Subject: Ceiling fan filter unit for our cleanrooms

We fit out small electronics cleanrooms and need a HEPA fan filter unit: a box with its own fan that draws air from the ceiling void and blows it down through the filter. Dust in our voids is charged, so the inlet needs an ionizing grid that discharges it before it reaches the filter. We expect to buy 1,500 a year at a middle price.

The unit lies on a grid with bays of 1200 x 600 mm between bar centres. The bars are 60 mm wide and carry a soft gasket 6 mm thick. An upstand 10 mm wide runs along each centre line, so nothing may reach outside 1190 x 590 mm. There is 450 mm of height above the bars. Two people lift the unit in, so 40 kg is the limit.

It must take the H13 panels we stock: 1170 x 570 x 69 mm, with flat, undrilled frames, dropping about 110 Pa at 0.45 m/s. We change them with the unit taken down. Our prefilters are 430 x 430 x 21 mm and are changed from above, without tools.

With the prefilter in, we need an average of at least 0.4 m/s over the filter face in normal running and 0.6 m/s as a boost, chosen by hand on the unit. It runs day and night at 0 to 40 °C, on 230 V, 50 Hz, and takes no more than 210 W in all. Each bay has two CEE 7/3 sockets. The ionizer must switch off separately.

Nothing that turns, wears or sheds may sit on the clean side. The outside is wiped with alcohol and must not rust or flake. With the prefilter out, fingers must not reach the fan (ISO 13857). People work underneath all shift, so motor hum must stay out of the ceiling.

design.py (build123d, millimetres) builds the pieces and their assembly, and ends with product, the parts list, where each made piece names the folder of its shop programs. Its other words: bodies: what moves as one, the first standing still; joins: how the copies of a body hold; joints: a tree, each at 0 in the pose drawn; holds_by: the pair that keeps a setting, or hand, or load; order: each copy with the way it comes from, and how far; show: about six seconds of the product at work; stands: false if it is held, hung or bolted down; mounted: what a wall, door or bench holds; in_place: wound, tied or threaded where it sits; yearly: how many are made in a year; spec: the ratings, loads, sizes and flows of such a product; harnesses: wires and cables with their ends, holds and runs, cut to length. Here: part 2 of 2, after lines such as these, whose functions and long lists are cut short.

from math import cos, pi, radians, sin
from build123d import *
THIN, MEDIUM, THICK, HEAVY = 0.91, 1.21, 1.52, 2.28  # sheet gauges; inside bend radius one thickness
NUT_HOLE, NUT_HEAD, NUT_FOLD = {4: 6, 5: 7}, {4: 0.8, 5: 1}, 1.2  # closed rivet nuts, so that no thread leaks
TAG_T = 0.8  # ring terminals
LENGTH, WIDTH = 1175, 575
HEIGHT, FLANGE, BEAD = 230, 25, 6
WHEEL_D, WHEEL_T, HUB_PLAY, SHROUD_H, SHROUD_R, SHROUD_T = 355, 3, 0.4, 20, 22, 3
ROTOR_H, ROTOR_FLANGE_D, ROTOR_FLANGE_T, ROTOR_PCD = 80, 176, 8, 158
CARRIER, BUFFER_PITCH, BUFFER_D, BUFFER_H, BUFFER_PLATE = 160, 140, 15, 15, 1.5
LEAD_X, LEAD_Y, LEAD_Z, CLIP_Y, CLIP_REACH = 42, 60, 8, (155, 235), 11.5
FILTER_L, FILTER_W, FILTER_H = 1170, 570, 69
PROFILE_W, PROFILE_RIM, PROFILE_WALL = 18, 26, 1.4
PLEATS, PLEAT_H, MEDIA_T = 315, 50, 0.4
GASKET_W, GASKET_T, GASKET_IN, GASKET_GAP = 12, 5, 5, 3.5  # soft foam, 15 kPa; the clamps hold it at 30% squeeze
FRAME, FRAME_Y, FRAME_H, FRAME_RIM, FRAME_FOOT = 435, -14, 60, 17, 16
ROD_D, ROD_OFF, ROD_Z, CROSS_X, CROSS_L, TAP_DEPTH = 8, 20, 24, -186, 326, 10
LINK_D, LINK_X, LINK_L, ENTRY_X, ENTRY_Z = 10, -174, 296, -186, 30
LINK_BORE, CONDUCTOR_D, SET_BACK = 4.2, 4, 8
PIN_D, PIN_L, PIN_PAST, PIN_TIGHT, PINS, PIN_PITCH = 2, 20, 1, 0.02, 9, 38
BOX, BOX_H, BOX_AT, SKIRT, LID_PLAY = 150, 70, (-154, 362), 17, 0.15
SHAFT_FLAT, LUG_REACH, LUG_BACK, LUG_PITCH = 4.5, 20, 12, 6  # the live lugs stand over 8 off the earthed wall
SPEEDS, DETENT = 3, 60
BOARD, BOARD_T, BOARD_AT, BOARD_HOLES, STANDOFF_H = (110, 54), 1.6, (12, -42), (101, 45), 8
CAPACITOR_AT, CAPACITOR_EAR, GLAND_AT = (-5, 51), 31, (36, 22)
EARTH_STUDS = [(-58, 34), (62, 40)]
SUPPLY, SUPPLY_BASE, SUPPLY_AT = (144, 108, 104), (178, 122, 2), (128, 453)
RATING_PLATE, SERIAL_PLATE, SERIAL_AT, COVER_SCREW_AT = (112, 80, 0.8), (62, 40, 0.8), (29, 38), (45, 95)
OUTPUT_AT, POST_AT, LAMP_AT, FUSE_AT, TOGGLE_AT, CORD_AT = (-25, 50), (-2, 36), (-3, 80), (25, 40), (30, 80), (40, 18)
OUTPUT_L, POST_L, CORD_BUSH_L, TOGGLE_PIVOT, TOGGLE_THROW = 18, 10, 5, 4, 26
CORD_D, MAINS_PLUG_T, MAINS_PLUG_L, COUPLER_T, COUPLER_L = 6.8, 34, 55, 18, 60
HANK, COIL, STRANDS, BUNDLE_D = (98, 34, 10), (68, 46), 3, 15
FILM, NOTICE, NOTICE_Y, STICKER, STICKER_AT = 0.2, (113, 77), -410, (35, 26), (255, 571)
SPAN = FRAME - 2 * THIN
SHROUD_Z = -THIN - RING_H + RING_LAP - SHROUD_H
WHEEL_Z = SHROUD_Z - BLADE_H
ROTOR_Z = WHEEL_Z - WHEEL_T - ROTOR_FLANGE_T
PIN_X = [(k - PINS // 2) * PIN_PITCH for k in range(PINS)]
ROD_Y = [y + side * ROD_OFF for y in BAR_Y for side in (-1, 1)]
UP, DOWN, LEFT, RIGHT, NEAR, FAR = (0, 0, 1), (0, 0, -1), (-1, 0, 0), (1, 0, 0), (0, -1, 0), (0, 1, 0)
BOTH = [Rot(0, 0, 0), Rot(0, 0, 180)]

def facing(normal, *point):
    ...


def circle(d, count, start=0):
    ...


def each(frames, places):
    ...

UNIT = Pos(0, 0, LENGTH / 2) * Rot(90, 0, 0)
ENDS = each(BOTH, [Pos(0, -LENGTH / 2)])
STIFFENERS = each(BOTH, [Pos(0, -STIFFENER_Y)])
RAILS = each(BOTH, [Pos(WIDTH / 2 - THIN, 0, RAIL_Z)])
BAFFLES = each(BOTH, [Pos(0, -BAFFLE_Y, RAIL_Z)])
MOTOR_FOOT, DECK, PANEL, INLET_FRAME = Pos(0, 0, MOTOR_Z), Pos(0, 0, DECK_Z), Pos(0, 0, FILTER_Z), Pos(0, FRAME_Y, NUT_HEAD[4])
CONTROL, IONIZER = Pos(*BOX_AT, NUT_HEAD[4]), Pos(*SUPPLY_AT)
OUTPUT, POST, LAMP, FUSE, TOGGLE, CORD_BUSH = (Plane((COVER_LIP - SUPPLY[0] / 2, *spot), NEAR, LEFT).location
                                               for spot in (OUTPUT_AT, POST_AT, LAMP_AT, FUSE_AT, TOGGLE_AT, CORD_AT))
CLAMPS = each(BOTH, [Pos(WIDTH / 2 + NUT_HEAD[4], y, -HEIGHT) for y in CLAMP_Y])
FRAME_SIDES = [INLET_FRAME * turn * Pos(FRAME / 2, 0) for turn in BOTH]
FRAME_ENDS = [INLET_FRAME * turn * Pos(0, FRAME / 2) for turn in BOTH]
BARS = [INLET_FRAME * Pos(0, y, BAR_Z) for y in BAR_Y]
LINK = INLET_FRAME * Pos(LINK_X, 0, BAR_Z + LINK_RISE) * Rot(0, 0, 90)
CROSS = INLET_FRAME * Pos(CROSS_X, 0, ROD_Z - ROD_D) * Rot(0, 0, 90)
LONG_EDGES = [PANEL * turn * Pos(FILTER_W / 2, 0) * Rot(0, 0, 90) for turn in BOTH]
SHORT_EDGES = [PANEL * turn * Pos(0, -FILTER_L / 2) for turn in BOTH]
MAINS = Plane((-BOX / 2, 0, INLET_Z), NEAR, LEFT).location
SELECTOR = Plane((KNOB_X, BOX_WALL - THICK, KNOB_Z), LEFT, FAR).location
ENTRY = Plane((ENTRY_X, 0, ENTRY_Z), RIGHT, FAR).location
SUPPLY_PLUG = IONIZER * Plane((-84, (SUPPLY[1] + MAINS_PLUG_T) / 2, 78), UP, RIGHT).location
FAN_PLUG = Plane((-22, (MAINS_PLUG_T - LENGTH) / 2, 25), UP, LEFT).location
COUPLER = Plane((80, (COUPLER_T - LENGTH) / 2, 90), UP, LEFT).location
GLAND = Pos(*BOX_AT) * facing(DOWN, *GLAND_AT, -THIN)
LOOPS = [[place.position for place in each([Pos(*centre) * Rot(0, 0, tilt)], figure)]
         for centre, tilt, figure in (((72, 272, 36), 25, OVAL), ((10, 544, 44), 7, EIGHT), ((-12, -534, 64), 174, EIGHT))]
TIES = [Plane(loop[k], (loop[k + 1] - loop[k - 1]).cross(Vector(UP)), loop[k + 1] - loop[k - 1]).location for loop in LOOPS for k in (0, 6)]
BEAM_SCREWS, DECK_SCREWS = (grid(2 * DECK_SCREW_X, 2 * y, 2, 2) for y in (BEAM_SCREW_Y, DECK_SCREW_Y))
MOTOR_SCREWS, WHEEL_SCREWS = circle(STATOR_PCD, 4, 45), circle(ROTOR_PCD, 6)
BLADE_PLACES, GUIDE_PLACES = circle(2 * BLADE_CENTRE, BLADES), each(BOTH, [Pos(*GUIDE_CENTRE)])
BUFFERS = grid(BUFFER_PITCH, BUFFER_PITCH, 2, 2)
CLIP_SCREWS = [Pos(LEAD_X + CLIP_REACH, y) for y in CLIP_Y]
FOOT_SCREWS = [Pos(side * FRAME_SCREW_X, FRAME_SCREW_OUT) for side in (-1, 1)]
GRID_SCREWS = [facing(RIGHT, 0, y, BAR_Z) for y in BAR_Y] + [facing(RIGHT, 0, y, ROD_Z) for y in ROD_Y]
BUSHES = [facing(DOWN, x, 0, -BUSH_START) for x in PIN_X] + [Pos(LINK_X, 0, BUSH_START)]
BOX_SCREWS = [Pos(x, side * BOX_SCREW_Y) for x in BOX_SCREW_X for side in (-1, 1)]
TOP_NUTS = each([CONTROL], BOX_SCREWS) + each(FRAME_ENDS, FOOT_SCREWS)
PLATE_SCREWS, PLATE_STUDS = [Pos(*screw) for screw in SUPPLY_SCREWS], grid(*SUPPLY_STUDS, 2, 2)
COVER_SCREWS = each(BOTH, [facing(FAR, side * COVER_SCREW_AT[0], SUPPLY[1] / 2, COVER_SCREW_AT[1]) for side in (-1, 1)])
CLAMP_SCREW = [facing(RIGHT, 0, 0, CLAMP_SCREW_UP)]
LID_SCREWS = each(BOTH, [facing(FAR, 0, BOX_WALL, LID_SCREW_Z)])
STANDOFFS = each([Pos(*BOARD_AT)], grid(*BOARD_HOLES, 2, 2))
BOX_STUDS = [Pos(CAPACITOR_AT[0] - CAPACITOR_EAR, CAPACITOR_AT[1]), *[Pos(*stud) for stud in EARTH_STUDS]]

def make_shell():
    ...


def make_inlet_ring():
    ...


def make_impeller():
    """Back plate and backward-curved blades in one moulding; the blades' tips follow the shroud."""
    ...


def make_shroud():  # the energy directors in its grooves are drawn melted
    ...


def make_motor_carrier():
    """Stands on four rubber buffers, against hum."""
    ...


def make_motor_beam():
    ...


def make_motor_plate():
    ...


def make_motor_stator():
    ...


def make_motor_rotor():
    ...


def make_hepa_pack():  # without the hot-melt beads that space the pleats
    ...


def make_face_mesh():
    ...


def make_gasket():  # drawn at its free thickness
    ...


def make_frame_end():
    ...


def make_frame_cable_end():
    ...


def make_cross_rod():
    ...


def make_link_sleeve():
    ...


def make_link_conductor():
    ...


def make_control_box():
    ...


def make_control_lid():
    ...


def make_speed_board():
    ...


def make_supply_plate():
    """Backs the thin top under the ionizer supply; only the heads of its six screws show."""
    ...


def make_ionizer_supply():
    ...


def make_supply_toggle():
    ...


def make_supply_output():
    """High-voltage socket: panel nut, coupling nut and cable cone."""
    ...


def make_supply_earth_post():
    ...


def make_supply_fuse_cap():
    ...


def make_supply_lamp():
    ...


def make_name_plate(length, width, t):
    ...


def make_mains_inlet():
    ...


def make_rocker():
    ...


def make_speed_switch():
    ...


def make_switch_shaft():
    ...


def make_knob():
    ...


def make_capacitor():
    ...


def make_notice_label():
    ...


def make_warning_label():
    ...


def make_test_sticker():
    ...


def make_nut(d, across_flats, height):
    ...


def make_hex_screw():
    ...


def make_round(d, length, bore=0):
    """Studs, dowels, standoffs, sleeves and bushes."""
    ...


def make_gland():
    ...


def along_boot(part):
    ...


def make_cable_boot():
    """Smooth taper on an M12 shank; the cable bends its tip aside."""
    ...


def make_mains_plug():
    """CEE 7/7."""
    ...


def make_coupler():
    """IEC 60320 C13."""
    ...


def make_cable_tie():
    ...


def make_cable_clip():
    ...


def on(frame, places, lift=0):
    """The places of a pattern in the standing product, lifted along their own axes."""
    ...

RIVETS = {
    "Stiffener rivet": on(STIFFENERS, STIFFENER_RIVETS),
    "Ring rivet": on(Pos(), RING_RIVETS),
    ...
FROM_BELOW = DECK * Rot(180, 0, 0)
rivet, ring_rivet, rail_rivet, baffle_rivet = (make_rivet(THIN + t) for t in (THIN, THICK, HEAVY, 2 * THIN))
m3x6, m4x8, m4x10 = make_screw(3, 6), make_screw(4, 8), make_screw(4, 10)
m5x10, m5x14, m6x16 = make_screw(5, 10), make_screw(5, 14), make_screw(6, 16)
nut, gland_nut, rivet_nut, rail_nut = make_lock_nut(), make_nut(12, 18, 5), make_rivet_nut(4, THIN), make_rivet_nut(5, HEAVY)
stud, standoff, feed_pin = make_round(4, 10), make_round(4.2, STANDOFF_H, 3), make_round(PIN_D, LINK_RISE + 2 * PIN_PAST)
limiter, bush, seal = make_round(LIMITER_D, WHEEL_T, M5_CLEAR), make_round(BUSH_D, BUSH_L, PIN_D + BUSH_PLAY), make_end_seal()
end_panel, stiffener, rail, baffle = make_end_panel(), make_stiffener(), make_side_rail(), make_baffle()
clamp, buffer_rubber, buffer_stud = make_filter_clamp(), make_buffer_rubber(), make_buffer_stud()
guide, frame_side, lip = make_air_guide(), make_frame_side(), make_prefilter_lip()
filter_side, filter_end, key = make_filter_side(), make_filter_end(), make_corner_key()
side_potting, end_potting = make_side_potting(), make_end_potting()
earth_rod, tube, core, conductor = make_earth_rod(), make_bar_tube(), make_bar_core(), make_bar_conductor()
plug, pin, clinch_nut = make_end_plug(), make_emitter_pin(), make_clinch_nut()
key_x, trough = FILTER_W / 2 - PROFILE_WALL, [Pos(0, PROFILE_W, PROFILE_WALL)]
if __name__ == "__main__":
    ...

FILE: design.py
    keys = [Pos(-key_x, PROFILE_WALL), Pos(key_x, PROFILE_WALL) * Rot(0, 0, 90)]
    assembly = Compound(children=[
        UNIT * make_shell(),  # Shell-1
        *[UNIT * p * end_panel for p in ENDS],  # End panel
        *[UNIT * p * seal for p in ENDS],  # End seal
        *[UNIT * p * baffle for p in BAFFLES],  # Baffle
        *[p * stiffener for p in on(Pos(), STIFFENERS, -THIN)],  # Stiffener
        UNIT * IONIZER * Pos(0, 0, -THIN) * make_supply_plate(),  # Supply plate-1
        *[p * Rot(180, 0, 0) * clinch_nut for p in on(IONIZER, PLATE_SCREWS, -THIN - HEAVY)],  # Plate nut
        *[UNIT * p * rail for p in RAILS],  # Side rail
        UNIT * Pos(0, 0, -THIN) * Rot(180, 0, 0) * make_inlet_ring(),  # Inlet ring-1
        *[p * rivet for p in RIVETS["Stiffener rivet"]],  # Stiffener rivet
        *[p * ring_rivet for p in RIVETS["Ring rivet"]],  # Ring rivet
        *[p * rivet for p in RIVETS["End rivet"]],  # End rivet
        *[p * rail_rivet for p in RIVETS["Rail rivet"]],  # Rail rivet
        *[p * rail_rivet for p in RIVETS["Baffle rivet"]],  # Baffle rivet
        *[p * baffle_rivet for p in RIVETS["Baffle end rivet"]],  # Baffle end rivet
        *[UNIT * p * rivet_nut for p in TOP_NUTS],  # Top rivet nut
        *[p * rivet_nut for p in on(CLAMPS, CLAMP_SCREW)],  # Wall rivet nut
        *[p * rail_nut for p in on(FROM_BELOW, BEAM_SCREWS + DECK_SCREWS)],  # Rail rivet nut

        UNIT * DECK * make_motor_plate(),  # Motor plate-1
        UNIT * DECK * Pos(0, 0, -THICK) * make_motor_beam(),  # Motor beam-1
        *[p * guide for p in on(DECK, GUIDE_PLACES)],  # Air guide
        *[p * buffer_rubber for p in on(DECK, BUFFERS, BUFFER_PLATE)],  # Buffer rubber
        *[p * face * buffer_stud for face in (Pos(), facing(DOWN, 0, 0, BUFFER_H)) for p in on(DECK, BUFFERS)],  # Buffer stud
        *[p * nut for p in on(FROM_BELOW, BUFFERS, THICK + HEAVY) + on(MOTOR_FOOT, BUFFERS)],  # Buffer nut
        UNIT * MOTOR_FOOT * make_motor_carrier(),  # Motor carrier-1
        UNIT * MOTOR_FOOT * make_motor_stator(),  # Motor stator-1
        UNIT * Pos(0, 0, ROTOR_Z) * make_motor_rotor(),  # Motor rotor-1
        UNIT * Pos(0, 0, WHEEL_Z) * make_impeller(),  # Impeller-1
        UNIT * Pos(0, 0, SHROUD_Z) * make_shroud(),  # Impeller shroud-1
        *[p * limiter for p in on(Pos(), WHEEL_SCREWS, WHEEL_Z - WHEEL_T)],  # Hub sleeve
        *[p * m5x10 for p in on(Pos(), WHEEL_SCREWS, WHEEL_Z)],  # Impeller screw
        *[p * m6x16 for p in on(MOTOR_FOOT * Rot(180, 0, 0), MOTOR_SCREWS, HEAVY)],  # Motor screw
        *[p * m5x14 for p in on(FROM_BELOW, BEAM_SCREWS, THICK + HEAVY) + on(FROM_BELOW, DECK_SCREWS, THICK)],  # Rail screw
        *[UNIT * DECK * Pos(LEAD_X, y) * make_cable_clip() for y in CLIP_Y],  # Cable clip
        *[p * m4x10 for p in on(DECK, CLIP_SCREWS, 2.4)],  # Clip screw
        *[p * Rot(180, 0, 0) * nut for p in on(DECK, CLIP_SCREWS, -THICK)],  # Clip nut
        UNIT * GLAND * make_gland(),  # Motor gland-1
        UNIT * Pos(*BOX_AT) * Pos(*GLAND_AT) * gland_nut,  # Gland nut-1

        *[UNIT * p * filter_side for p in LONG_EDGES],  # Filter side
        *[UNIT * p * filter_end for p in SHORT_EDGES],  # Filter end
        *[p * key for p in on(SHORT_EDGES, keys, PROFILE_WALL)],  # Corner key
        *[p * side_potting for p in on(LONG_EDGES, trough)],  # Side potting
        *[p * end_potting for p in on(SHORT_EDGES, trough)],  # End potting
        UNIT * PANEL * Pos(0, 0, (FILTER_H - PLEAT_H) / 2) * make_hepa_pack(),  # HEPA filter pack-1
        UNIT * PANEL * Pos(0, 0, PROFILE_WALL) * make_face_mesh(),  # Face mesh-1
        UNIT * PANEL * Pos(0, 0, FILTER_H + (GASKET_GAP - GASKET_T) / 2) * make_gasket(),  # Gasket-1
        *[UNIT * p * clamp for p in CLAMPS],  # Filter clamp
        *[p * m4x10 for p in on(CLAMPS, CLAMP_SCREW, MEDIUM)],  # Clamp screw

        *[UNIT * p * frame_side for p in FRAME_SIDES],  # Frame side
        UNIT * FRAME_ENDS[0] * make_frame_cable_end(),  # Frame cable end-1
        UNIT * FRAME_ENDS[1] * make_frame_end(),  # Frame end-1
        *[p * lip for p in on(FRAME_SIDES, [Pos(THIN, 0, FRAME_H)])],  # Prefilter lip
        *[p * m4x10 for p in on(FRAME_ENDS, FOOT_SCREWS, THIN)],  # Frame screw
        *[p * earth_rod for p in on(INLET_FRAME, [Pos(0, y, ROD_Z) for y in ROD_Y])],  # Earth rod
        UNIT * CROSS * make_cross_rod(),  # Cross rod-1
        UNIT * CROSS * facing(RIGHT, CROSS_L / 2 + TAG_T, 0, 0) * make_hex_screw(),  # Earth screw-1
        *[UNIT * p * tube for p in BARS],  # Bar tube
        *[UNIT * p * core for p in BARS],  # Bar core
        *[UNIT * p * conductor for p in BARS],  # Bar conductor
        *[p * plug for p in on(BARS, each(BOTH, [facing(LEFT, SPAN / 2, 0, 0)]))],  # End plug
        *[p * pin for p in on(BARS, [Pos(x, 0) for x in PIN_X], PIN_PAST)],  # Emitter pin
        *[p * bush for p in on(BARS, BUSHES)],  # Pin insulator
        *[p * feed_pin for p in on(BARS, [Pos(LINK_X, 0)], -PIN_PAST)],  # Feed pin
        UNIT * LINK * make_link_sleeve(),  # Link sleeve-1
        UNIT * LINK * make_link_conductor(),  # Link conductor-1
        *[p * m4x8 for p in on(FRAME_SIDES, GRID_SCREWS)],  # Grid screw
        UNIT * FRAME_ENDS[0] * ENTRY * make_cable_boot(),  # Cable boot-1
        UNIT * FRAME_ENDS[0] * ENTRY * Pos(0, 0, -THIN - 5) * gland_nut,  # Gland nut-2

        UNIT * CONTROL * make_control_box(),  # Control box-1
        UNIT * CONTROL * Pos(0, 0, BOX_H) * make_control_lid(),  # Control lid-1
        *[p * m4x10 for p in on(CONTROL, BOX_SCREWS, THICK)],  # Box screw
        *[p * m4x8 for p in on(CONTROL, LID_SCREWS, LID_PLAY + THICK)],  # Lid screw
        *[p * Rot(180, 0, 0) * clinch_nut for p in on(CONTROL, LID_SCREWS, -THICK)],  # Clinch nut
        *[p * standoff for p in on(CONTROL, STANDOFFS)],  # Standoff
        UNIT * CONTROL * Pos(*BOARD_AT, STANDOFF_H) * make_speed_board(),  # Speed board-1
        *[p * m3x6 for p in on(CONTROL, STANDOFFS, STANDOFF_H + BOARD_T)],  # Board screw
        UNIT * CONTROL * Pos(*CAPACITOR_AT, THICK) * make_capacitor(),  # Capacitor-1
        UNIT * CONTROL * BOX_STUDS[0] * stud,  # Capacitor stud-1
        UNIT * CONTROL * BOX_STUDS[0] * Pos(0, 0, THICK + 2.5) * nut,  # Capacitor nut-1
        *[p * stud for p in on(CONTROL, BOX_STUDS[1:])],  # Earth stud
        *[p * nut for p in on(CONTROL, BOX_STUDS[1:], THICK + TAG_T)],  # Earth nut
        UNIT * CONTROL * MAINS * make_mains_inlet(),  # Mains inlet-1
        UNIT * CONTROL * MAINS * Pos(0, 14, 2) * Rot(0, -9, 0) * make_rocker(),  # Rocker-1
        UNIT * CONTROL * SELECTOR * make_speed_switch(),  # Speed switch-1
        UNIT * CONTROL * SELECTOR * make_switch_shaft(),  # Switch shaft-1
        UNIT * CONTROL * SELECTOR * Pos(0, 0, THICK) * make_nut(10, 12, 2),  # Switch nut-1
        UNIT * CONTROL * SELECTOR * Pos(0, 0, THICK + 1) * make_knob(),  # Knob-1

        UNIT * IONIZER * make_ionizer_supply(),  # Ionizer supply-1
        UNIT * IONIZER * OUTPUT * make_supply_output(),  # Supply output-1
        UNIT * IONIZER * POST * make_supply_earth_post(),  # Supply earth post-1
        UNIT * IONIZER * LAMP * make_supply_lamp(),  # Supply lamp-1
        UNIT * IONIZER * FUSE * make_supply_fuse_cap(),  # Supply fuse cap-1
        UNIT * IONIZER * TOGGLE * Pos(0, 0, TOGGLE_PIVOT) * Rot(TOGGLE_THROW / 2, 0, 0) * make_supply_toggle(),  # Supply toggle-1
        UNIT * IONIZER * Pos(0, 0, SUPPLY[2]) * make_name_plate(*RATING_PLATE),  # Supply rating plate-1
        UNIT * IONIZER * Pos(SERIAL_AT[0], -SUPPLY[1] / 2, SERIAL_AT[1]) * Rot(90, 0, 0) * make_name_plate(*SERIAL_PLATE),  # Supply serial plate-1
        *[p * m4x8 for p in on(IONIZER, COVER_SCREWS)],  # Supply cover screw
        *[p * make_round(4, 12) for p in on(IONIZER, PLATE_STUDS, -THIN - HEAVY)],  # Supply stud
        *[p * nut for p in on(IONIZER, PLATE_STUDS, SUPPLY_BASE[2])],  # Supply nut
        *[p * m4x8 for p in on(IONIZER, PLATE_SCREWS)],  # Supply screw
        *[UNIT * p * make_mains_plug() for p in (SUPPLY_PLUG, FAN_PLUG)],  # Mains plug
        UNIT * COUPLER * make_coupler(),  # Cord coupler-1
        *[UNIT * p * make_cable_tie() for p in TIES],  # Cable tie
        UNIT * Pos(0, NOTICE_Y) * make_notice_label(),  # Notice label-1
        UNIT * CONTROL * Pos(0, 0, BOX_H) * make_warning_label(),  # Warning label-1
        UNIT * Pos(*STICKER_AT) * make_test_sticker(),  # Test sticker-1
    ])


def at(frame, *point):
    return list((UNIT * frame * Pos(*point)).position)


def way(direction):
    x, y, z = direction
    return [x, -z, y]


def copies(name, count, first=1):
    return [f"{name}-{n}" for n in range(first, first + count)]


def put(names, direction, travel=30):
    return {"put": [names] if isinstance(names, str) else names, "from": way(direction), "travel": travel}


def group(name, first, *steps):
    return {"group": name, "steps": [{"put": [first]}, *steps]}


def set_rivets(name):
    """One step for each side that rivets of this name are set from."""
    sides = {side: [f"{name}-{n}" for n, p in enumerate(RIVETS[name], 1) if p.z_axis.direction.dot(Vector(way(side))) > 0.5]
             for side in (UP, DOWN, LEFT, RIGHT)}
    return [put(names, side) for side, names in sides.items() if names]


def made(material, finish, *names):
    return {name: {"folder": name.lower().replace(" ", "_"), "material": material, "finish": finish} for name in names}


def bought(what, finish, *names, **data):
    return {name: {"bought": what, "finish": finish, **data} for name in names}


def thread(male, d, pitch, start, end, place=Pos()):
    x, y, _ = place.position
    return {"male": male, "d": d, "pitch": pitch, "from": [x, y, start], "to": [x, y, end]}


def rivet_nuts(d, grip, grams, *names):
    start = -NUT_HEAD[d] - grip - NUT_FOLD
    return bought(f"blind rivet nut M{d}, flat head, closed end, sheet 0.5-3, stainless", STEEL, *names, material="stainless steel 304",
                  grams=grams, set=True, threads=[thread(False, d, {4: 0.7, 5: 0.8}[d], start, start - d - 4)])


def end(copy, by, frame, point, out, **more):
    return {"on": copy, "by": by, "at": at(frame, *point), "out": way(out), **more}


def jacket_end(frame, point, along):
    return {"by": "strip", "at": at(frame, *point), "along": way(along)}


def inlet_tabs(y, pitch):
    return end("Mains inlet-1", "spade 4.8", CONTROL * MAINS, (0, y, -32), RIGHT, row=way(FAR), pitch=pitch)


def terminal(reference):
    return {"board": "Speed board-1", "ref": reference, "out": way(FAR)}


def earth_ring(n, out):
    return end(f"Earth stud-{n}", "ring M4", CONTROL, (*EARTH_STUDS[n - 1], THICK), out, row=way(UP))


def tie_holds(n):
    """Each strand's place in the two ties of loop n."""
    return {f"tie {2 * turn + side}": {"by": f"Cable tie-{2 * n + side + 1}", "at": at(tie * strand, 0, 0, 0), "along": way(tie.z_axis.direction)}
            for side, tie in enumerate(TIES[2 * n:2 * n + 2]) for turn, strand in enumerate(circle(BUNDLE_D - CORD_D, STRANDS))}


def round_loop(n, first, last):
    return [at(Pos(), *LOOPS[n][k % 12]) for k in range(first, last + 1)]


def wound(n, *lengths):
    """From tie to tie, half a loop at a time."""
    run = ["tie 0"]
    for half, length in enumerate(lengths):
        run += [length, *round_loop(n, 6 * half + 1, 6 * half + 5), f"tie {half + 1}"]
    return run


def cord(amps):
    cores = [["L", "1", "1", "brown", amps], ["N", "2", "2", "blue", amps], ["PE", "3", "3", "green-yellow", 0]]
    return [{"kind": "3x0.75 black mains cable", "d": CORD_D, "from": "unit", "to": "plug", "cores": cores}]


def wall_plug(n, frame):
    return end(f"Mains plug-{n}", "mould", frame, (0, 0, MAINS_PLUG_L), frame.z_axis.direction, drawn=f"Mains plug-{n}")


AMPS = 0.85
HARNESSES = [
    {"name": "Switch links", "after": "Mains inlet-1",
     "ends": {"inlet": inlet_tabs(-15.5, 14), "switch": inlet_tabs(10.5, 8)},
     "runs": [["inlet", 38, "switch"]],
     "wires": [["L fused", "inlet.1", "switch.1", "0.75 mm2 brown", AMPS], ["N in", "inlet.2", "switch.2", "0.75 mm2 blue", AMPS]]},
    {"name": "Mains", "after": "Capacitor nut-1",
     "ends": {"switch": inlet_tabs(17.5, 8), "board": terminal("J1")},
     "runs": [["switch", 75, at(CONTROL, -10, 2, 45), at(CONTROL, -16, 6, 22), "board"]],
     "wires": [["L", "switch.1", "board.1", "0.75 mm2 brown", AMPS], ["N", "switch.2", "board.2", "0.75 mm2 blue", AMPS]]},
    {"name": "Earth", "after": "Mains inlet-1",
     "ends": {"inlet": inlet_tabs(-11.5, 0), "stud": earth_ring(1, RIGHT)},
     "runs": [["inlet", 60, "stud"]],
     "wires": [["PE", "inlet.1", "stud.1", "0.75 mm2 green-yellow"]]},
    {"name": "Capacitor", "after": "Capacitor nut-1",
     "ends": {"capacitor": end("Capacitor-1", "lead", CONTROL * Pos(*CAPACITOR_AT), (0, -18.5, 14), NEAR, row=way(LEFT), pitch=10),
              "board": terminal("J3")},
     "runs": [["capacitor", 48, "board"]],
     "wires": [["AUX", "capacitor.1", "board.1", "0.5 mm2 black", 0.5], ["MAIN", "capacitor.2", "board.2", "0.5 mm2 black", 0.5]]},
    {"name": "Speed", "after": "Capacitor nut-1",
     "ends": {"selector": end("Speed switch-1", "solder", CONTROL * SELECTOR, (0, -LUG_REACH, -LUG_BACK), DOWN, row=way(LEFT), pitch=LUG_PITCH),
              "board": terminal("J4")},
     "runs": [["selector", 85, at(CONTROL, 54, 25, 14), "board"]],
     "wires": [["L", "selector.1", "board.1", "0.5 mm2 brown", AMPS], ["MEDIUM", "selector.2", "board.2", "0.5 mm2 white", 0.3],
               ["MAIN", "selector.3", "board.3", "0.5 mm2 black", AMPS]]},
    {"name": "Motor", "after": "Rail screw-1",
     "ends": {"motor": end("Motor stator-1", "lead", MOTOR_FOOT, (LEAD_X, LEAD_Y, LEAD_Z), FAR), "jacket": jacket_end(CONTROL, (*GLAND_AT, 20), UP),
              "board": terminal("J2"), "stud": earth_ring(2, NEAR)},
     "holds": {**{f"clip {n}": {"by": f"Cable clip-{n}", "at": at(DECK, LEAD_X, y, 4.7), "along": way(FAR)} for n, y in enumerate(CLIP_Y, 1)},
               "gland": {"by": "Motor gland-1", "at": at(GLAND, 0, 0, 7), "along": way(UP)}},
     "runs": [["motor", 103, "clip 1", 81, "clip 2", 320, "gland", 28, "jacket"], ["jacket", 48, "board"], ["jacket", 65, "stud"]],
     "cables": [{"kind": "4x0.75 black cable", "d": CORD_D, "from": "motor", "to": "jacket",
                 "cores": [["N", "1", "1", "blue", AMPS], ["MAIN", "2", "2", "black", 0.6], ["AUX", "3", "3", "brown", 0.5],
                           ["PE", "4", "4", "green-yellow", 0]]}],
     "wires": [["N", "jacket.1", "board.1", "0.75 mm2 blue", AMPS], ["MAIN", "jacket.2", "board.2", "0.75 mm2 black", 0.6],
               ["AUX", "jacket.3", "board.3", "0.75 mm2 brown", 0.5], ["PE", "jacket.4", "stud.1", "0.75 mm2 green-yellow"]]},
    {"name": "High voltage", "after": "Supply nut-1",
     "ends": {"output": end("Supply output-1", "screw", IONIZER * OUTPUT, (0, 0, OUTPUT_L), LEFT),
              "post": end("Supply earth post-1", "screw", IONIZER * POST, (0, 0, POST_L), LEFT),
              "first": jacket_end(IONIZER, (-106, -39, OUTPUT_AT[1]), NEAR), "last": jacket_end(FRAME_ENDS[0] * ENTRY, (0, 0, -16), NEAR),
              "link": end("Link conductor-1", "solder", LINK, (LINK_L / 2 - SET_BACK, 0, 0), FAR),
              "rod": end("Cross rod-1", "ring M4", CROSS, (CROSS_L / 2, 0, 0), UP, row=way(FAR))},
     "holds": {"gland": {"by": "Cable boot-1", "at": at(FRAME_ENDS[0] * ENTRY, 0, 0, 18), "along": way(NEAR)}, **tie_holds(0)},
     "runs": [["output", 26, "first"], ["post", 57, "first"],
              ["first", 295, at(IONIZER, -80, -74, OUTPUT_AT[1]), at(IONIZER, -38, -107, OUTPUT_AT[1]),
               *round_loop(0, 8, 11), *wound(0, 165, 165, 182, 182, 200),
               545, *round_loop(0, 7, 10), *[at(FRAME_ENDS[0], x, y, ENTRY_Z) for x, y in ((-35, 10), (-95, 44), (-150, 75), (-170, 72))],
               at(FRAME_ENDS[0] * ENTRY * along_boot(1), 0, 0, 0), "gland"],
              ["gland", 34, "last"], {"via": ["last", 65, "link"], "cover": "shrink"}, {"via": ["last", 43, "rod"], "cover": "shrink"}],
     "cables": [{"kind": "2x0.5 dark grey high-voltage cable", "d": CORD_D, "from": "first", "to": "last",
                 "cores": [["HV", "1", "1", "red", 0.003], ["PE", "2", "2", "green-yellow", 0]]}],
     "wires": [["HV", "output.1", "first.1", "0.5 mm2 red silicone 10 kV", 0.003], ["PE", "post.1", "first.2", "0.5 mm2 green-yellow"],
               ["HV", "last.1", "link.1", "0.5 mm2 red silicone 10 kV", 0.003], ["PE", "last.2", "rod.1", "0.5 mm2 green-yellow"]]},
    {"name": "Ionizer cord", "after": "Mains plug-1",
     "ends": {"unit": end("Ionizer supply-1", "lead", IONIZER * CORD_BUSH, (0, 0, CORD_BUSH_L), LEFT), "plug": wall_plug(1, SUPPLY_PLUG)},
     "holds": tie_holds(1),
     "runs": [["unit", 142, *wound(1, 245, 275, 260, 250, 275), 140, *round_loop(1, 7, 8), "plug"]],
     "cables": cord(0.05)},
    {"name": "Fan cord", "after": "Mains plug-2",
     "ends": {"unit": end("Cord coupler-1", "mould", COUPLER, (0, 0, COUPLER_L), LEFT, drawn="Cord coupler-1"), "plug": wall_plug(2, FAN_PLUG)},
     "holds": tie_holds(2),
     "runs": [["plug", 270, *round_loop(2, 8, 11), *wound(2, 245, 275, 260, 250, 270), 275, *round_loop(2, 7, 10), "unit"]],
     "cables": cord(AMPS)},
]

STEEL = "stainless steel"
MOTOR = "external rotor fan motor 230 V 180 W, 1350 rpm, capacitor run, with ball bearings and thermal protector"
INLET = "IEC appliance inlet with switch and fuse, C14, 10 A, snap-in, 1.5 mm"  # its fuse, 5 x 20 T2A, is not drawn
DIAL = "rotary fan speed switch 24 mm, 1 pole, 3 positions with detents, 250 V 3 A, nylon case, M10 bush and D shaft"
BUFFER = "rubber buffer mount 15 x 15 M4, two studs 10 mm"
HV_UNIT = "ionizer power supply 230 V 10 W, output 4 kV AC 2.5 mA, potted, with switch and fuse"
HV_PARTS = ["Ionizer supply-1", *copies("Supply cover screw", 4),
            *[f"Supply {part}-1" for part in ("output", "earth post", "lamp", "fuse cap", "toggle", "rating plate", "serial plate")]]

product = {
    "name": "HEPA fan filter unit with ionizing grid",
    "yearly": 1500,
    "pieces": {
        **made("stainless steel 304", STEEL, "Shell", "End panel", "Stiffener",
               "Frame side", "Frame end", "Frame cable end", "Prefilter lip", "Earth rod", "Cross rod",
               "Control box", "Control lid", "Motor carrier", "Filter clamp"),
        **made("aluminium 5052-H32", "aluminium", "Side rail", "Baffle", "Inlet ring", "Motor plate", "Motor beam", "Air guide", "Supply plate"),
        **made("PP-GF30", "black plastic", "Impeller", "Impeller shroud"),
        **made("aluminium 6063-T6", "aluminium", "Filter side", "Filter end", "Corner key", "Bar tube"),
        **made("aluminium 6061-T6", "aluminium", "End plug"),
        **made("brass C360", "brass", "Bar conductor", "Link conductor"),
        **made("PTFE", "white plastic", "Link sleeve"),
        **made("cast epoxy", "black plastic", "Bar core"),
        **made("silicone", "light grey rubber", "End seal"),
        **made("cast polyurethane", "white plastic", "Side potting", "End potting"),
        **made("foam", "black foam", "Gasket"),
        **made("FR4", "green", "Speed board"),
        **made("PET", "#e0c010 plastic", "Notice label"),
        **made("PET", "white plastic", "Warning label"),
        **made("PET", "#1455b4 plastic", "Test sticker"),
        **bought("stainless blind rivet 3.2 x 6, dome, closed end, grip 0.5 to 3", STEEL, "Stiffener rivet", "Ring rivet", "End rivet",
                 "Baffle end rivet", material="stainless steel 304", grams=0.6, set=True),
        **bought("stainless blind rivet 3.2 x 8, dome, closed end, grip 3 to 5", STEEL, "Rail rivet", "Baffle rivet",
                 material="stainless steel 304", grams=0.7, set=True),
        **rivet_nuts(4, THIN, 1.9, "Top rivet nut", "Wall rivet nut"),
        **rivet_nuts(5, HEAVY, 2.6, "Rail rivet nut"),
        **bought("split compression limiter M5 x 3, for a hole of 7", "blackened steel", "Hub sleeve", material="spring steel", grams=0.35),
        **bought(BUFFER, "black rubber", "Buffer rubber", material="rubber, 55 shore a", grams=2.4, flexible=True),
        **bought(BUFFER, "zinc steel", "Buffer stud", material="zinc steel", grams=3, threads=[thread(True, 4, 0.7, 0, -10)]),
        **bought("ISO7045 M3x6", STEEL, "Board screw"),
        **bought("ISO7045 M4x8", STEEL, "Grid screw", "Lid screw", "Supply screw"),
        **bought("ISO7045 M4x10", STEEL, "Frame screw", "Box screw", "Clamp screw", "Clip screw"),
        **bought("ISO4017 M4x8", STEEL, "Earth screw"),
        **bought("ISO7045 M5x10", "blackened steel", "Impeller screw"),
        **bought("ISO7045 M5x14", STEEL, "Rail screw"),
        **bought("ISO7045 M6x16", STEEL, "Motor screw"),
        **bought("ISO10511 M4", STEEL, "Capacitor nut", "Earth nut", "Clip nut", "Buffer nut", "Supply nut"),
        # Self-clinching, in the hardened grade for stainless sheet; the flush heads of studs and standoffs are not drawn
        **bought("STUD M4x10", STEEL, "Capacitor stud", "Earth stud"),
        **bought("STUD M4x12", STEEL, "Supply stud"),
        **bought("STANDOFF M3x8", STEEL, "Standoff"),
        **bought("CLINCH M4", STEEL, "Clinch nut", "Plate nut"),
        **bought("ISO2338 2x22", STEEL, "Feed pin"),
        **bought("ionizer emitter needle 2 x 20", STEEL, "Emitter pin", material="tungsten", grams=1.1),
        **bought("alumina insulating tube 6 x 2.1 x 12", "white", "Pin insulator", material="alumina", grams=1.1),
        **bought("GLAND M12", "light grey plastic", "Motor gland"),
        **bought("strain relief gland M12 x 1.5 with smooth tapered boot, 58 long", "black plastic", "Cable boot", material="pa6", grams=10,
                 threads=[thread(True, 12, 1.5, 0, -8)]),
        **bought("gland locknut M12 x 1.5, nylon", "black plastic", "Gland nut", material="pa6", grams=1, threads=[thread(False, 12, 1.5, 0, 5)]),
        **bought("nylon P-clip 7 mm, 10 wide, M4, black", "black plastic", "Cable clip", material="pa6", grams=0.7),
        **bought(MOTOR, "black plastic", "Motor stator", material="aluminium", grams=2400,
                 threads=[thread(False, 6, 1, 0, 16, p) for p in MOTOR_SCREWS]),
        **bought(MOTOR, "aluminium", "Motor rotor", material="mild steel", grams=1500,
                 threads=[thread(False, 5, 0.8, ROTOR_FLANGE_T, 0, p) for p in WHEEL_SCREWS]),
        **bought("HEPA H13 filter media, mini-pleat pack, 315 pleats 50 high", "white", "HEPA filter pack", material="glass fibre paper", grams=1700),
        **bought("expanded aluminium mesh, flattened, epoxy coated", "white paint", "Face mesh", material="aluminium", grams=120),
        **bought(INLET, "black plastic", "Mains inlet", material="pa6", grams=27),
        **bought(INLET, "black plastic", "Rocker", material="pc", grams=1.5),
        **bought(DIAL, "black plastic", "Speed switch", material="pa6", grams=7, threads=[thread(True, 10, 0.75, 1, 7)]),
        **bought(DIAL, "black plastic", "Switch shaft", material="pa6", grams=0.5),
        **bought("thin panel nut M10x0.75, hexagon 12, 2 thick, brass", "nickel", "Switch nut", material="brass", grams=0.8,
                 threads=[thread(False, 10, 0.75, 0, 2)]),
        **bought("fluted push-on knob 20 x 16 for a 6 mm D shaft", "black plastic", "Knob", material="abs", grams=3),
        **bought("motor run capacitor CBB61, 6 uF 450 V, with ear and leads", "black plastic", "Capacitor", material="abs", grams=60),
        **bought("moulded mains plug CEE 7/7, 10 A", "black plastic", "Mains plug", material="pvc", grams=40),
        **bought("moulded cord connector C13, 10 A", "black plastic", "Cord coupler", material="pvc", grams=25),
        **bought("nylon tie 2.5 wide, closed on a bundle of 15", "light grey plastic", "Cable tie", material="pa66", grams=0.3, flexible=True),
        **bought(HV_UNIT, "black paint", "Ionizer supply", material="mild steel", grams=2750),
        **bought(HV_UNIT, "brass", "Supply output", material="brass", grams=12),
        **bought(HV_UNIT, "nickel", "Supply earth post", material="brass", grams=4),
        **bought(HV_UNIT, "nickel", "Supply toggle", "Supply cover screw", material="brass", grams=1),
        **bought(HV_UNIT, "#14402a plastic", "Supply lamp", material="pc", grams=2),
        **bought(HV_UNIT, "light grey plastic", "Supply fuse cap", material="pa6", grams=4),
        **bought(HV_UNIT, "#14141e paint", "Supply rating plate", material="aluminium", grams=19),
        **bought(HV_UNIT, "aluminium", "Supply serial plate", material="aluminium", grams=5),
    },
    "bodies": {
        "housing": ["Shell-1"],
        "impeller": ["Motor rotor-1", "Impeller-1", "Impeller shroud-1", *copies("Hub sleeve", 6), *copies("Impeller screw", 6)],
        "knob": ["Switch shaft-1", "Knob-1"],
        "rocker": ["Rocker-1"],
        "toggle": ["Supply toggle-1"],
    },
    "joins": [
        *[[f"End seal-{n}", other, "glue"] for n in (1, 2) for other in (f"End panel-{n}", "Shell-1")],
        *[[f"Prefilter lip-{n}", f"Frame side-{n}", "weld"] for n in (1, 2)],  # spot welds
        *[[side, end, "weld"] for side in copies("Frame side", 2) for end in ("Frame end-1", "Frame cable end-1")],  # TIG
        *[[name, "Cross rod-1", "weld"] for name in copies("Earth rod", 6)],  # resistance welds at the crossings
        *[[name, "Motor plate-1", "weld"] for name in copies("Air guide", 2)],  # TIG plug welds on the tabs
        ["Impeller shroud-1", "Impeller-1", "weld"],  # ultrasonic, on an energy director in each groove
        *[[name, "Impeller-1", "press"] for name in copies("Hub sleeve", 6)],
        *[[f"Corner key-{n}", f"Filter end-{(n + 1) // 2}", "glue"] for n in (1, 2, 3, 4)],  # bedded in polyurethane, which seals the mitres too
        *[[f"Corner key-{n}", f"Filter side-{side}", "glue"] for n, side in enumerate((2, 1, 1, 2), 1)],
        *[[side, end, "glue"] for side in copies("Filter side", 2) for end in copies("Filter end", 2)],
        *[[f"{edge} potting-{n}", other, "glue"] for edge in ("Side", "End") for n in (1, 2)
          for other in (f"Filter {edge.lower()}-{n}", "HEPA filter pack-1", "Face mesh-1")],
        *[["Gasket-1", name, "glue"] for name in copies("Filter side", 2) + copies("Filter end", 2)],
        *[[name, f"Bar tube-{n // 2 + 1}", "press"] for n, name in enumerate(copies("End plug", 6))],
        *[[name, f"Bar conductor-{n // PINS + 1}", "press"] for n, name in enumerate(copies("Emitter pin", 3 * PINS))],
        *[[f"Bar core-{n}", f"Bar {other}-{n}", "glue"] for n in (1, 2, 3) for other in ("tube", "conductor")],
        *[[name, f"Bar core-{n // len(BUSHES) + 1}", "glue"] for n, name in enumerate(copies("Pin insulator", 3 * len(BUSHES)))],
        # Thread-locking compound; the frame, grid, box, supply, clamp and earth screws take it too
        *[[name, "Motor rotor-1", "glue"] for name in copies("Impeller screw", 6)],
        *[[name, "Motor stator-1", "glue"] for name in copies("Motor screw", 4)],
        *[[f"Rail screw-{n}", f"Rail rivet nut-{n}", "glue"] for n in range(1, 9)],
        *[[f"Feed pin-{n}", name, "press"] for n in (1, 2, 3) for name in (f"Bar conductor-{n}", "Link conductor-1")],
        *[[name, "Control box-1", "press"] for name in [*copies("Standoff", 4), *copies("Clinch nut", 2), *copies("Earth stud", 2), "Capacitor stud-1"]],
        *[[name, "Supply plate-1", "press"] for name in copies("Supply stud", 4) + copies("Plate nut", 6)],
        ["Mains inlet-1", "Control box-1", "snap"],
        ["Knob-1", "Switch shaft-1", "press"],
        ["Mains plug-1", "Ionizer supply-1", "rests"],
        ["Notice label-1", "Shell-1", "glue"],
        ["Test sticker-1", "Shell-1", "glue"],
        ["Warning label-1", "Control lid-1", "glue"],
    ],
    "joints": [
        {"name": "fan", "type": "hinge", "on": "housing", "moves": "impeller", "at": at(Pos(), 0, 0, WHEEL_Z), "axis": way(UP)},
        {"name": "speed", "type": "hinge", "on": "housing", "moves": "knob", "at": at(CONTROL * SELECTOR, 0, 0, 0), "axis": way(NEAR),
         "range": [0, (SPEEDS - 1) * DETENT], "holds_by": ["Switch shaft-1", "Speed switch-1"]},
        {"name": "switch", "type": "hinge", "on": "housing", "moves": "rocker", "at": at(CONTROL * MAINS, 0, 14, 2), "axis": way(UP),
         "range": [0, 18], "holds_by": ["Rocker-1", "Mains inlet-1"]},
        {"name": "ionizer", "type": "hinge", "on": "housing", "moves": "toggle", "at": at(IONIZER * TOGGLE, 0, 0, TOGGLE_PIVOT), "axis": way(FAR),
         "range": [0, TOGGLE_THROW], "holds_by": ["Supply toggle-1", "Ionizer supply-1"]},
    ],
    "order": [
        {"put": ["Shell-1"]},  # holes that meet across a bend are run through with a drill before riveting
        put(copies("Top rivet nut", len(TOP_NUTS)), UP),
        *[{"put": [f"Stiffener-{n}"], "path": [way((0, 0, -20)), way((0, y, 0))]} for n, y in ((1, -340), (2, 340))],
        *set_rivets("Stiffener rivet"),
        group("supply mount", "Supply plate-1", put(copies("Supply stud", 4) + copies("Plate nut", 6), DOWN)),
        put("@supply mount", DOWN, HEIGHT), put(copies("Supply screw", 6), UP),  # a smear of silicone seals its holes
        put("Inlet ring-1", DOWN, 300),
        *set_rivets("Ring rivet"),
        put(copies("Side rail", 2), FAR, LENGTH),
        *set_rivets("Rail rivet"),
        put(copies("Rail rivet nut", 8), DOWN, 80),
        put("Motor gland-1", DOWN, 300), put("Gland nut-1", UP),
        put("Baffle-1", NEAR, 220), put("Baffle-2", FAR, 220),
        *set_rivets("Baffle rivet"),
        put("End panel-1", NEAR), put("End panel-2", FAR),
        *set_rivets("End rivet"), *set_rivets("Baffle end rivet"),
        *[{"put": [name], "in_place": "poured"} for name in copies("End seal", 2)],  # laid from a cartridge
        put(copies("Wall rivet nut", 3), RIGHT), put(copies("Wall rivet nut", 3, 4), LEFT),

        # A mandrel backs the conductor while its pins are pressed, and a jig centres it and caps the tube for the pour
        *[group(f"bar {n}", f"Bar tube-{n}", put(f"Bar conductor-{n}", RIGHT, FRAME),
                put(copies("Emitter pin", PINS, (n - 1) * PINS + 1), DOWN), put(f"Feed pin-{n}", UP),
                put(copies("Pin insulator", PINS, (n - 1) * len(BUSHES) + 1), DOWN), put(f"Pin insulator-{n * len(BUSHES)}", UP),
                {"put": [f"Bar core-{n}"], "in_place": "poured"},
                put(f"End plug-{2 * n - 1}", RIGHT), put(f"End plug-{2 * n}", LEFT)) for n in (1, 2, 3)],
        group("earth grid", "Cross rod-1", put(copies("Earth rod", 6), UP)),
        group("link", "Link sleeve-1", put("Link conductor-1", FAR, FRAME)),
        group("inlet frame", "Frame end-1", put(copies("Frame side", 2), FAR), put("Frame cable end-1", FAR),
              put("Prefilter lip-1", RIGHT), put("Prefilter lip-2", LEFT),
              *[put(f"@bar {n}", DOWN, 60) for n in (1, 2, 3)], put("@earth grid", DOWN, 60),
              put(copies("Grid screw", 9), RIGHT), put(copies("Grid screw", 9, 10), LEFT)),
        put("@inlet frame", UP), put("Cable boot-1", FAR), {"put": ["Gland nut-2"], "path": [way((0, -20, 0)), way((0, 0, 60))]},
        put(copies("Frame screw", 4), UP, 90),

        put(HV_PARTS, UP), put(copies("Supply nut", 4), UP, 110),
        put("Earth screw-1", FAR, 12),
        put("@link", UP, 60),  # its lead is soldered on with the conductor slid part way out of the sleeve

        group("control", "Control box-1", put([*copies("Standoff", 4), *copies("Earth stud", 2), "Capacitor stud-1"], DOWN),
              put("Clinch nut-1", NEAR, 10), put("Clinch nut-2", FAR, 10), put(["Mains inlet-1", "Rocker-1"], LEFT, 40),
              put(["Speed switch-1", "Switch shaft-1"], NEAR, 20), put("Switch nut-1", FAR), put("Knob-1", FAR),
              put("Speed board-1", UP, 80), put(copies("Board screw", 4), UP, 80),
              put("Capacitor-1", UP, 80), put("Capacitor nut-1", UP, 80)),
        put("@control", UP), put(copies("Box screw", 4), UP, 80),

        # The wheel is balanced on its motor with clips that are not drawn
        group("wheel", "Impeller-1", put("Impeller shroud-1", UP), put(copies("Hub sleeve", 6), DOWN)),
        group("motor", "Motor carrier-1", put(["Motor stator-1", "Motor rotor-1"], UP), put(copies("Motor screw", 4), DOWN)),
        group("fan", "Motor plate-1", put(copies("Air guide", 2), UP), put("Motor beam-1", DOWN),
              *[put([f"Buffer stud-{n}", f"Buffer rubber-{n}", f"Buffer stud-{n + 4}"], UP) for n in (1, 2, 3, 4)],
              put(copies("Buffer nut", 4), DOWN), put("@motor", UP, 210), put(copies("Buffer nut", 4, 5), UP),
              put(copies("Cable clip", 2), UP), put(copies("Clip screw", 2), UP), put(copies("Clip nut", 2), DOWN),
              put("@wheel", UP, 210), put(copies("Impeller screw", 6), UP, 210)),
        put("@fan", DOWN, 300), put(copies("Rail screw", 8), DOWN, 80),
        put(copies("Earth nut", 2), UP, 80), put("Control lid-1", UP, 80), put("Lid screw-1", FAR), put("Lid screw-2", NEAR),

        group("first end", "Filter end-1", put("Corner key-1", LEFT, 40), put("Corner key-2", RIGHT, 40)),
        group("last end", "Filter end-2", put("Corner key-3", RIGHT, 40), put("Corner key-4", LEFT, 40)),
        group("filter", "@first end", put(copies("Filter side", 2), FAR, 40), put("Face mesh-1", FAR, LENGTH),
              put("HEPA filter pack-1", FAR, LENGTH), put("@last end", FAR, 40),
              *[{"put": [name], "in_place": "poured"} for name in copies("Side potting", 2) + copies("End potting", 2)],
              put("Gasket-1", UP)),
        put("@filter", DOWN), put(copies("Filter clamp", len(CLAMPS)), DOWN, 110),

        put(copies("Clamp screw", 3), RIGHT), put(copies("Clamp screw", 3, 4), LEFT),
        put(["Notice label-1", "Warning label-1", "Test sticker-1"], UP),
        put(["Mains plug-1", "Mains plug-2", "Cord coupler-1"], FAR),  # they come moulded on their cords
        {"put": copies("Cable tie", len(TIES)), "in_place": "tied"},
    ],
    "show": [
        {"move": {"switch": 18, "ionizer": TOGGLE_THROW}, "seconds": 0.5},
        {"move": {"fan": 360}, "seconds": 1.5, "steady": True},
        {"move": {"speed": (SPEEDS - 1) * DETENT, "fan": 1080}, "seconds": 1.5, "steady": True},
        {"move": {"fan": 2880}, "seconds": 2.5, "steady": True},
    ],
    "harnesses": HARNESSES,
    "stands": False,  # in use it lies flat, with its filter frame on a ceiling grid
    "mounted": copies("Filter side", 2) + copies("Filter end", 2),
    "spec": {
        "mates": [["Filter side-1", "FFU", at(PANEL, 0, 0, 0), way(DOWN)]],
        "flows": [{"of": "air", "bar": 0.003, "in": at(Pos(), 70, 70, -10), "out": at(PANEL, 0, 0, 5), "bore": 200}],
        "size": [WIDTH, None, LENGTH], "grams": 36000, "volts": 230, "watts": 190, "rpm": 1350, "range_c": [0, 40],
    },
}
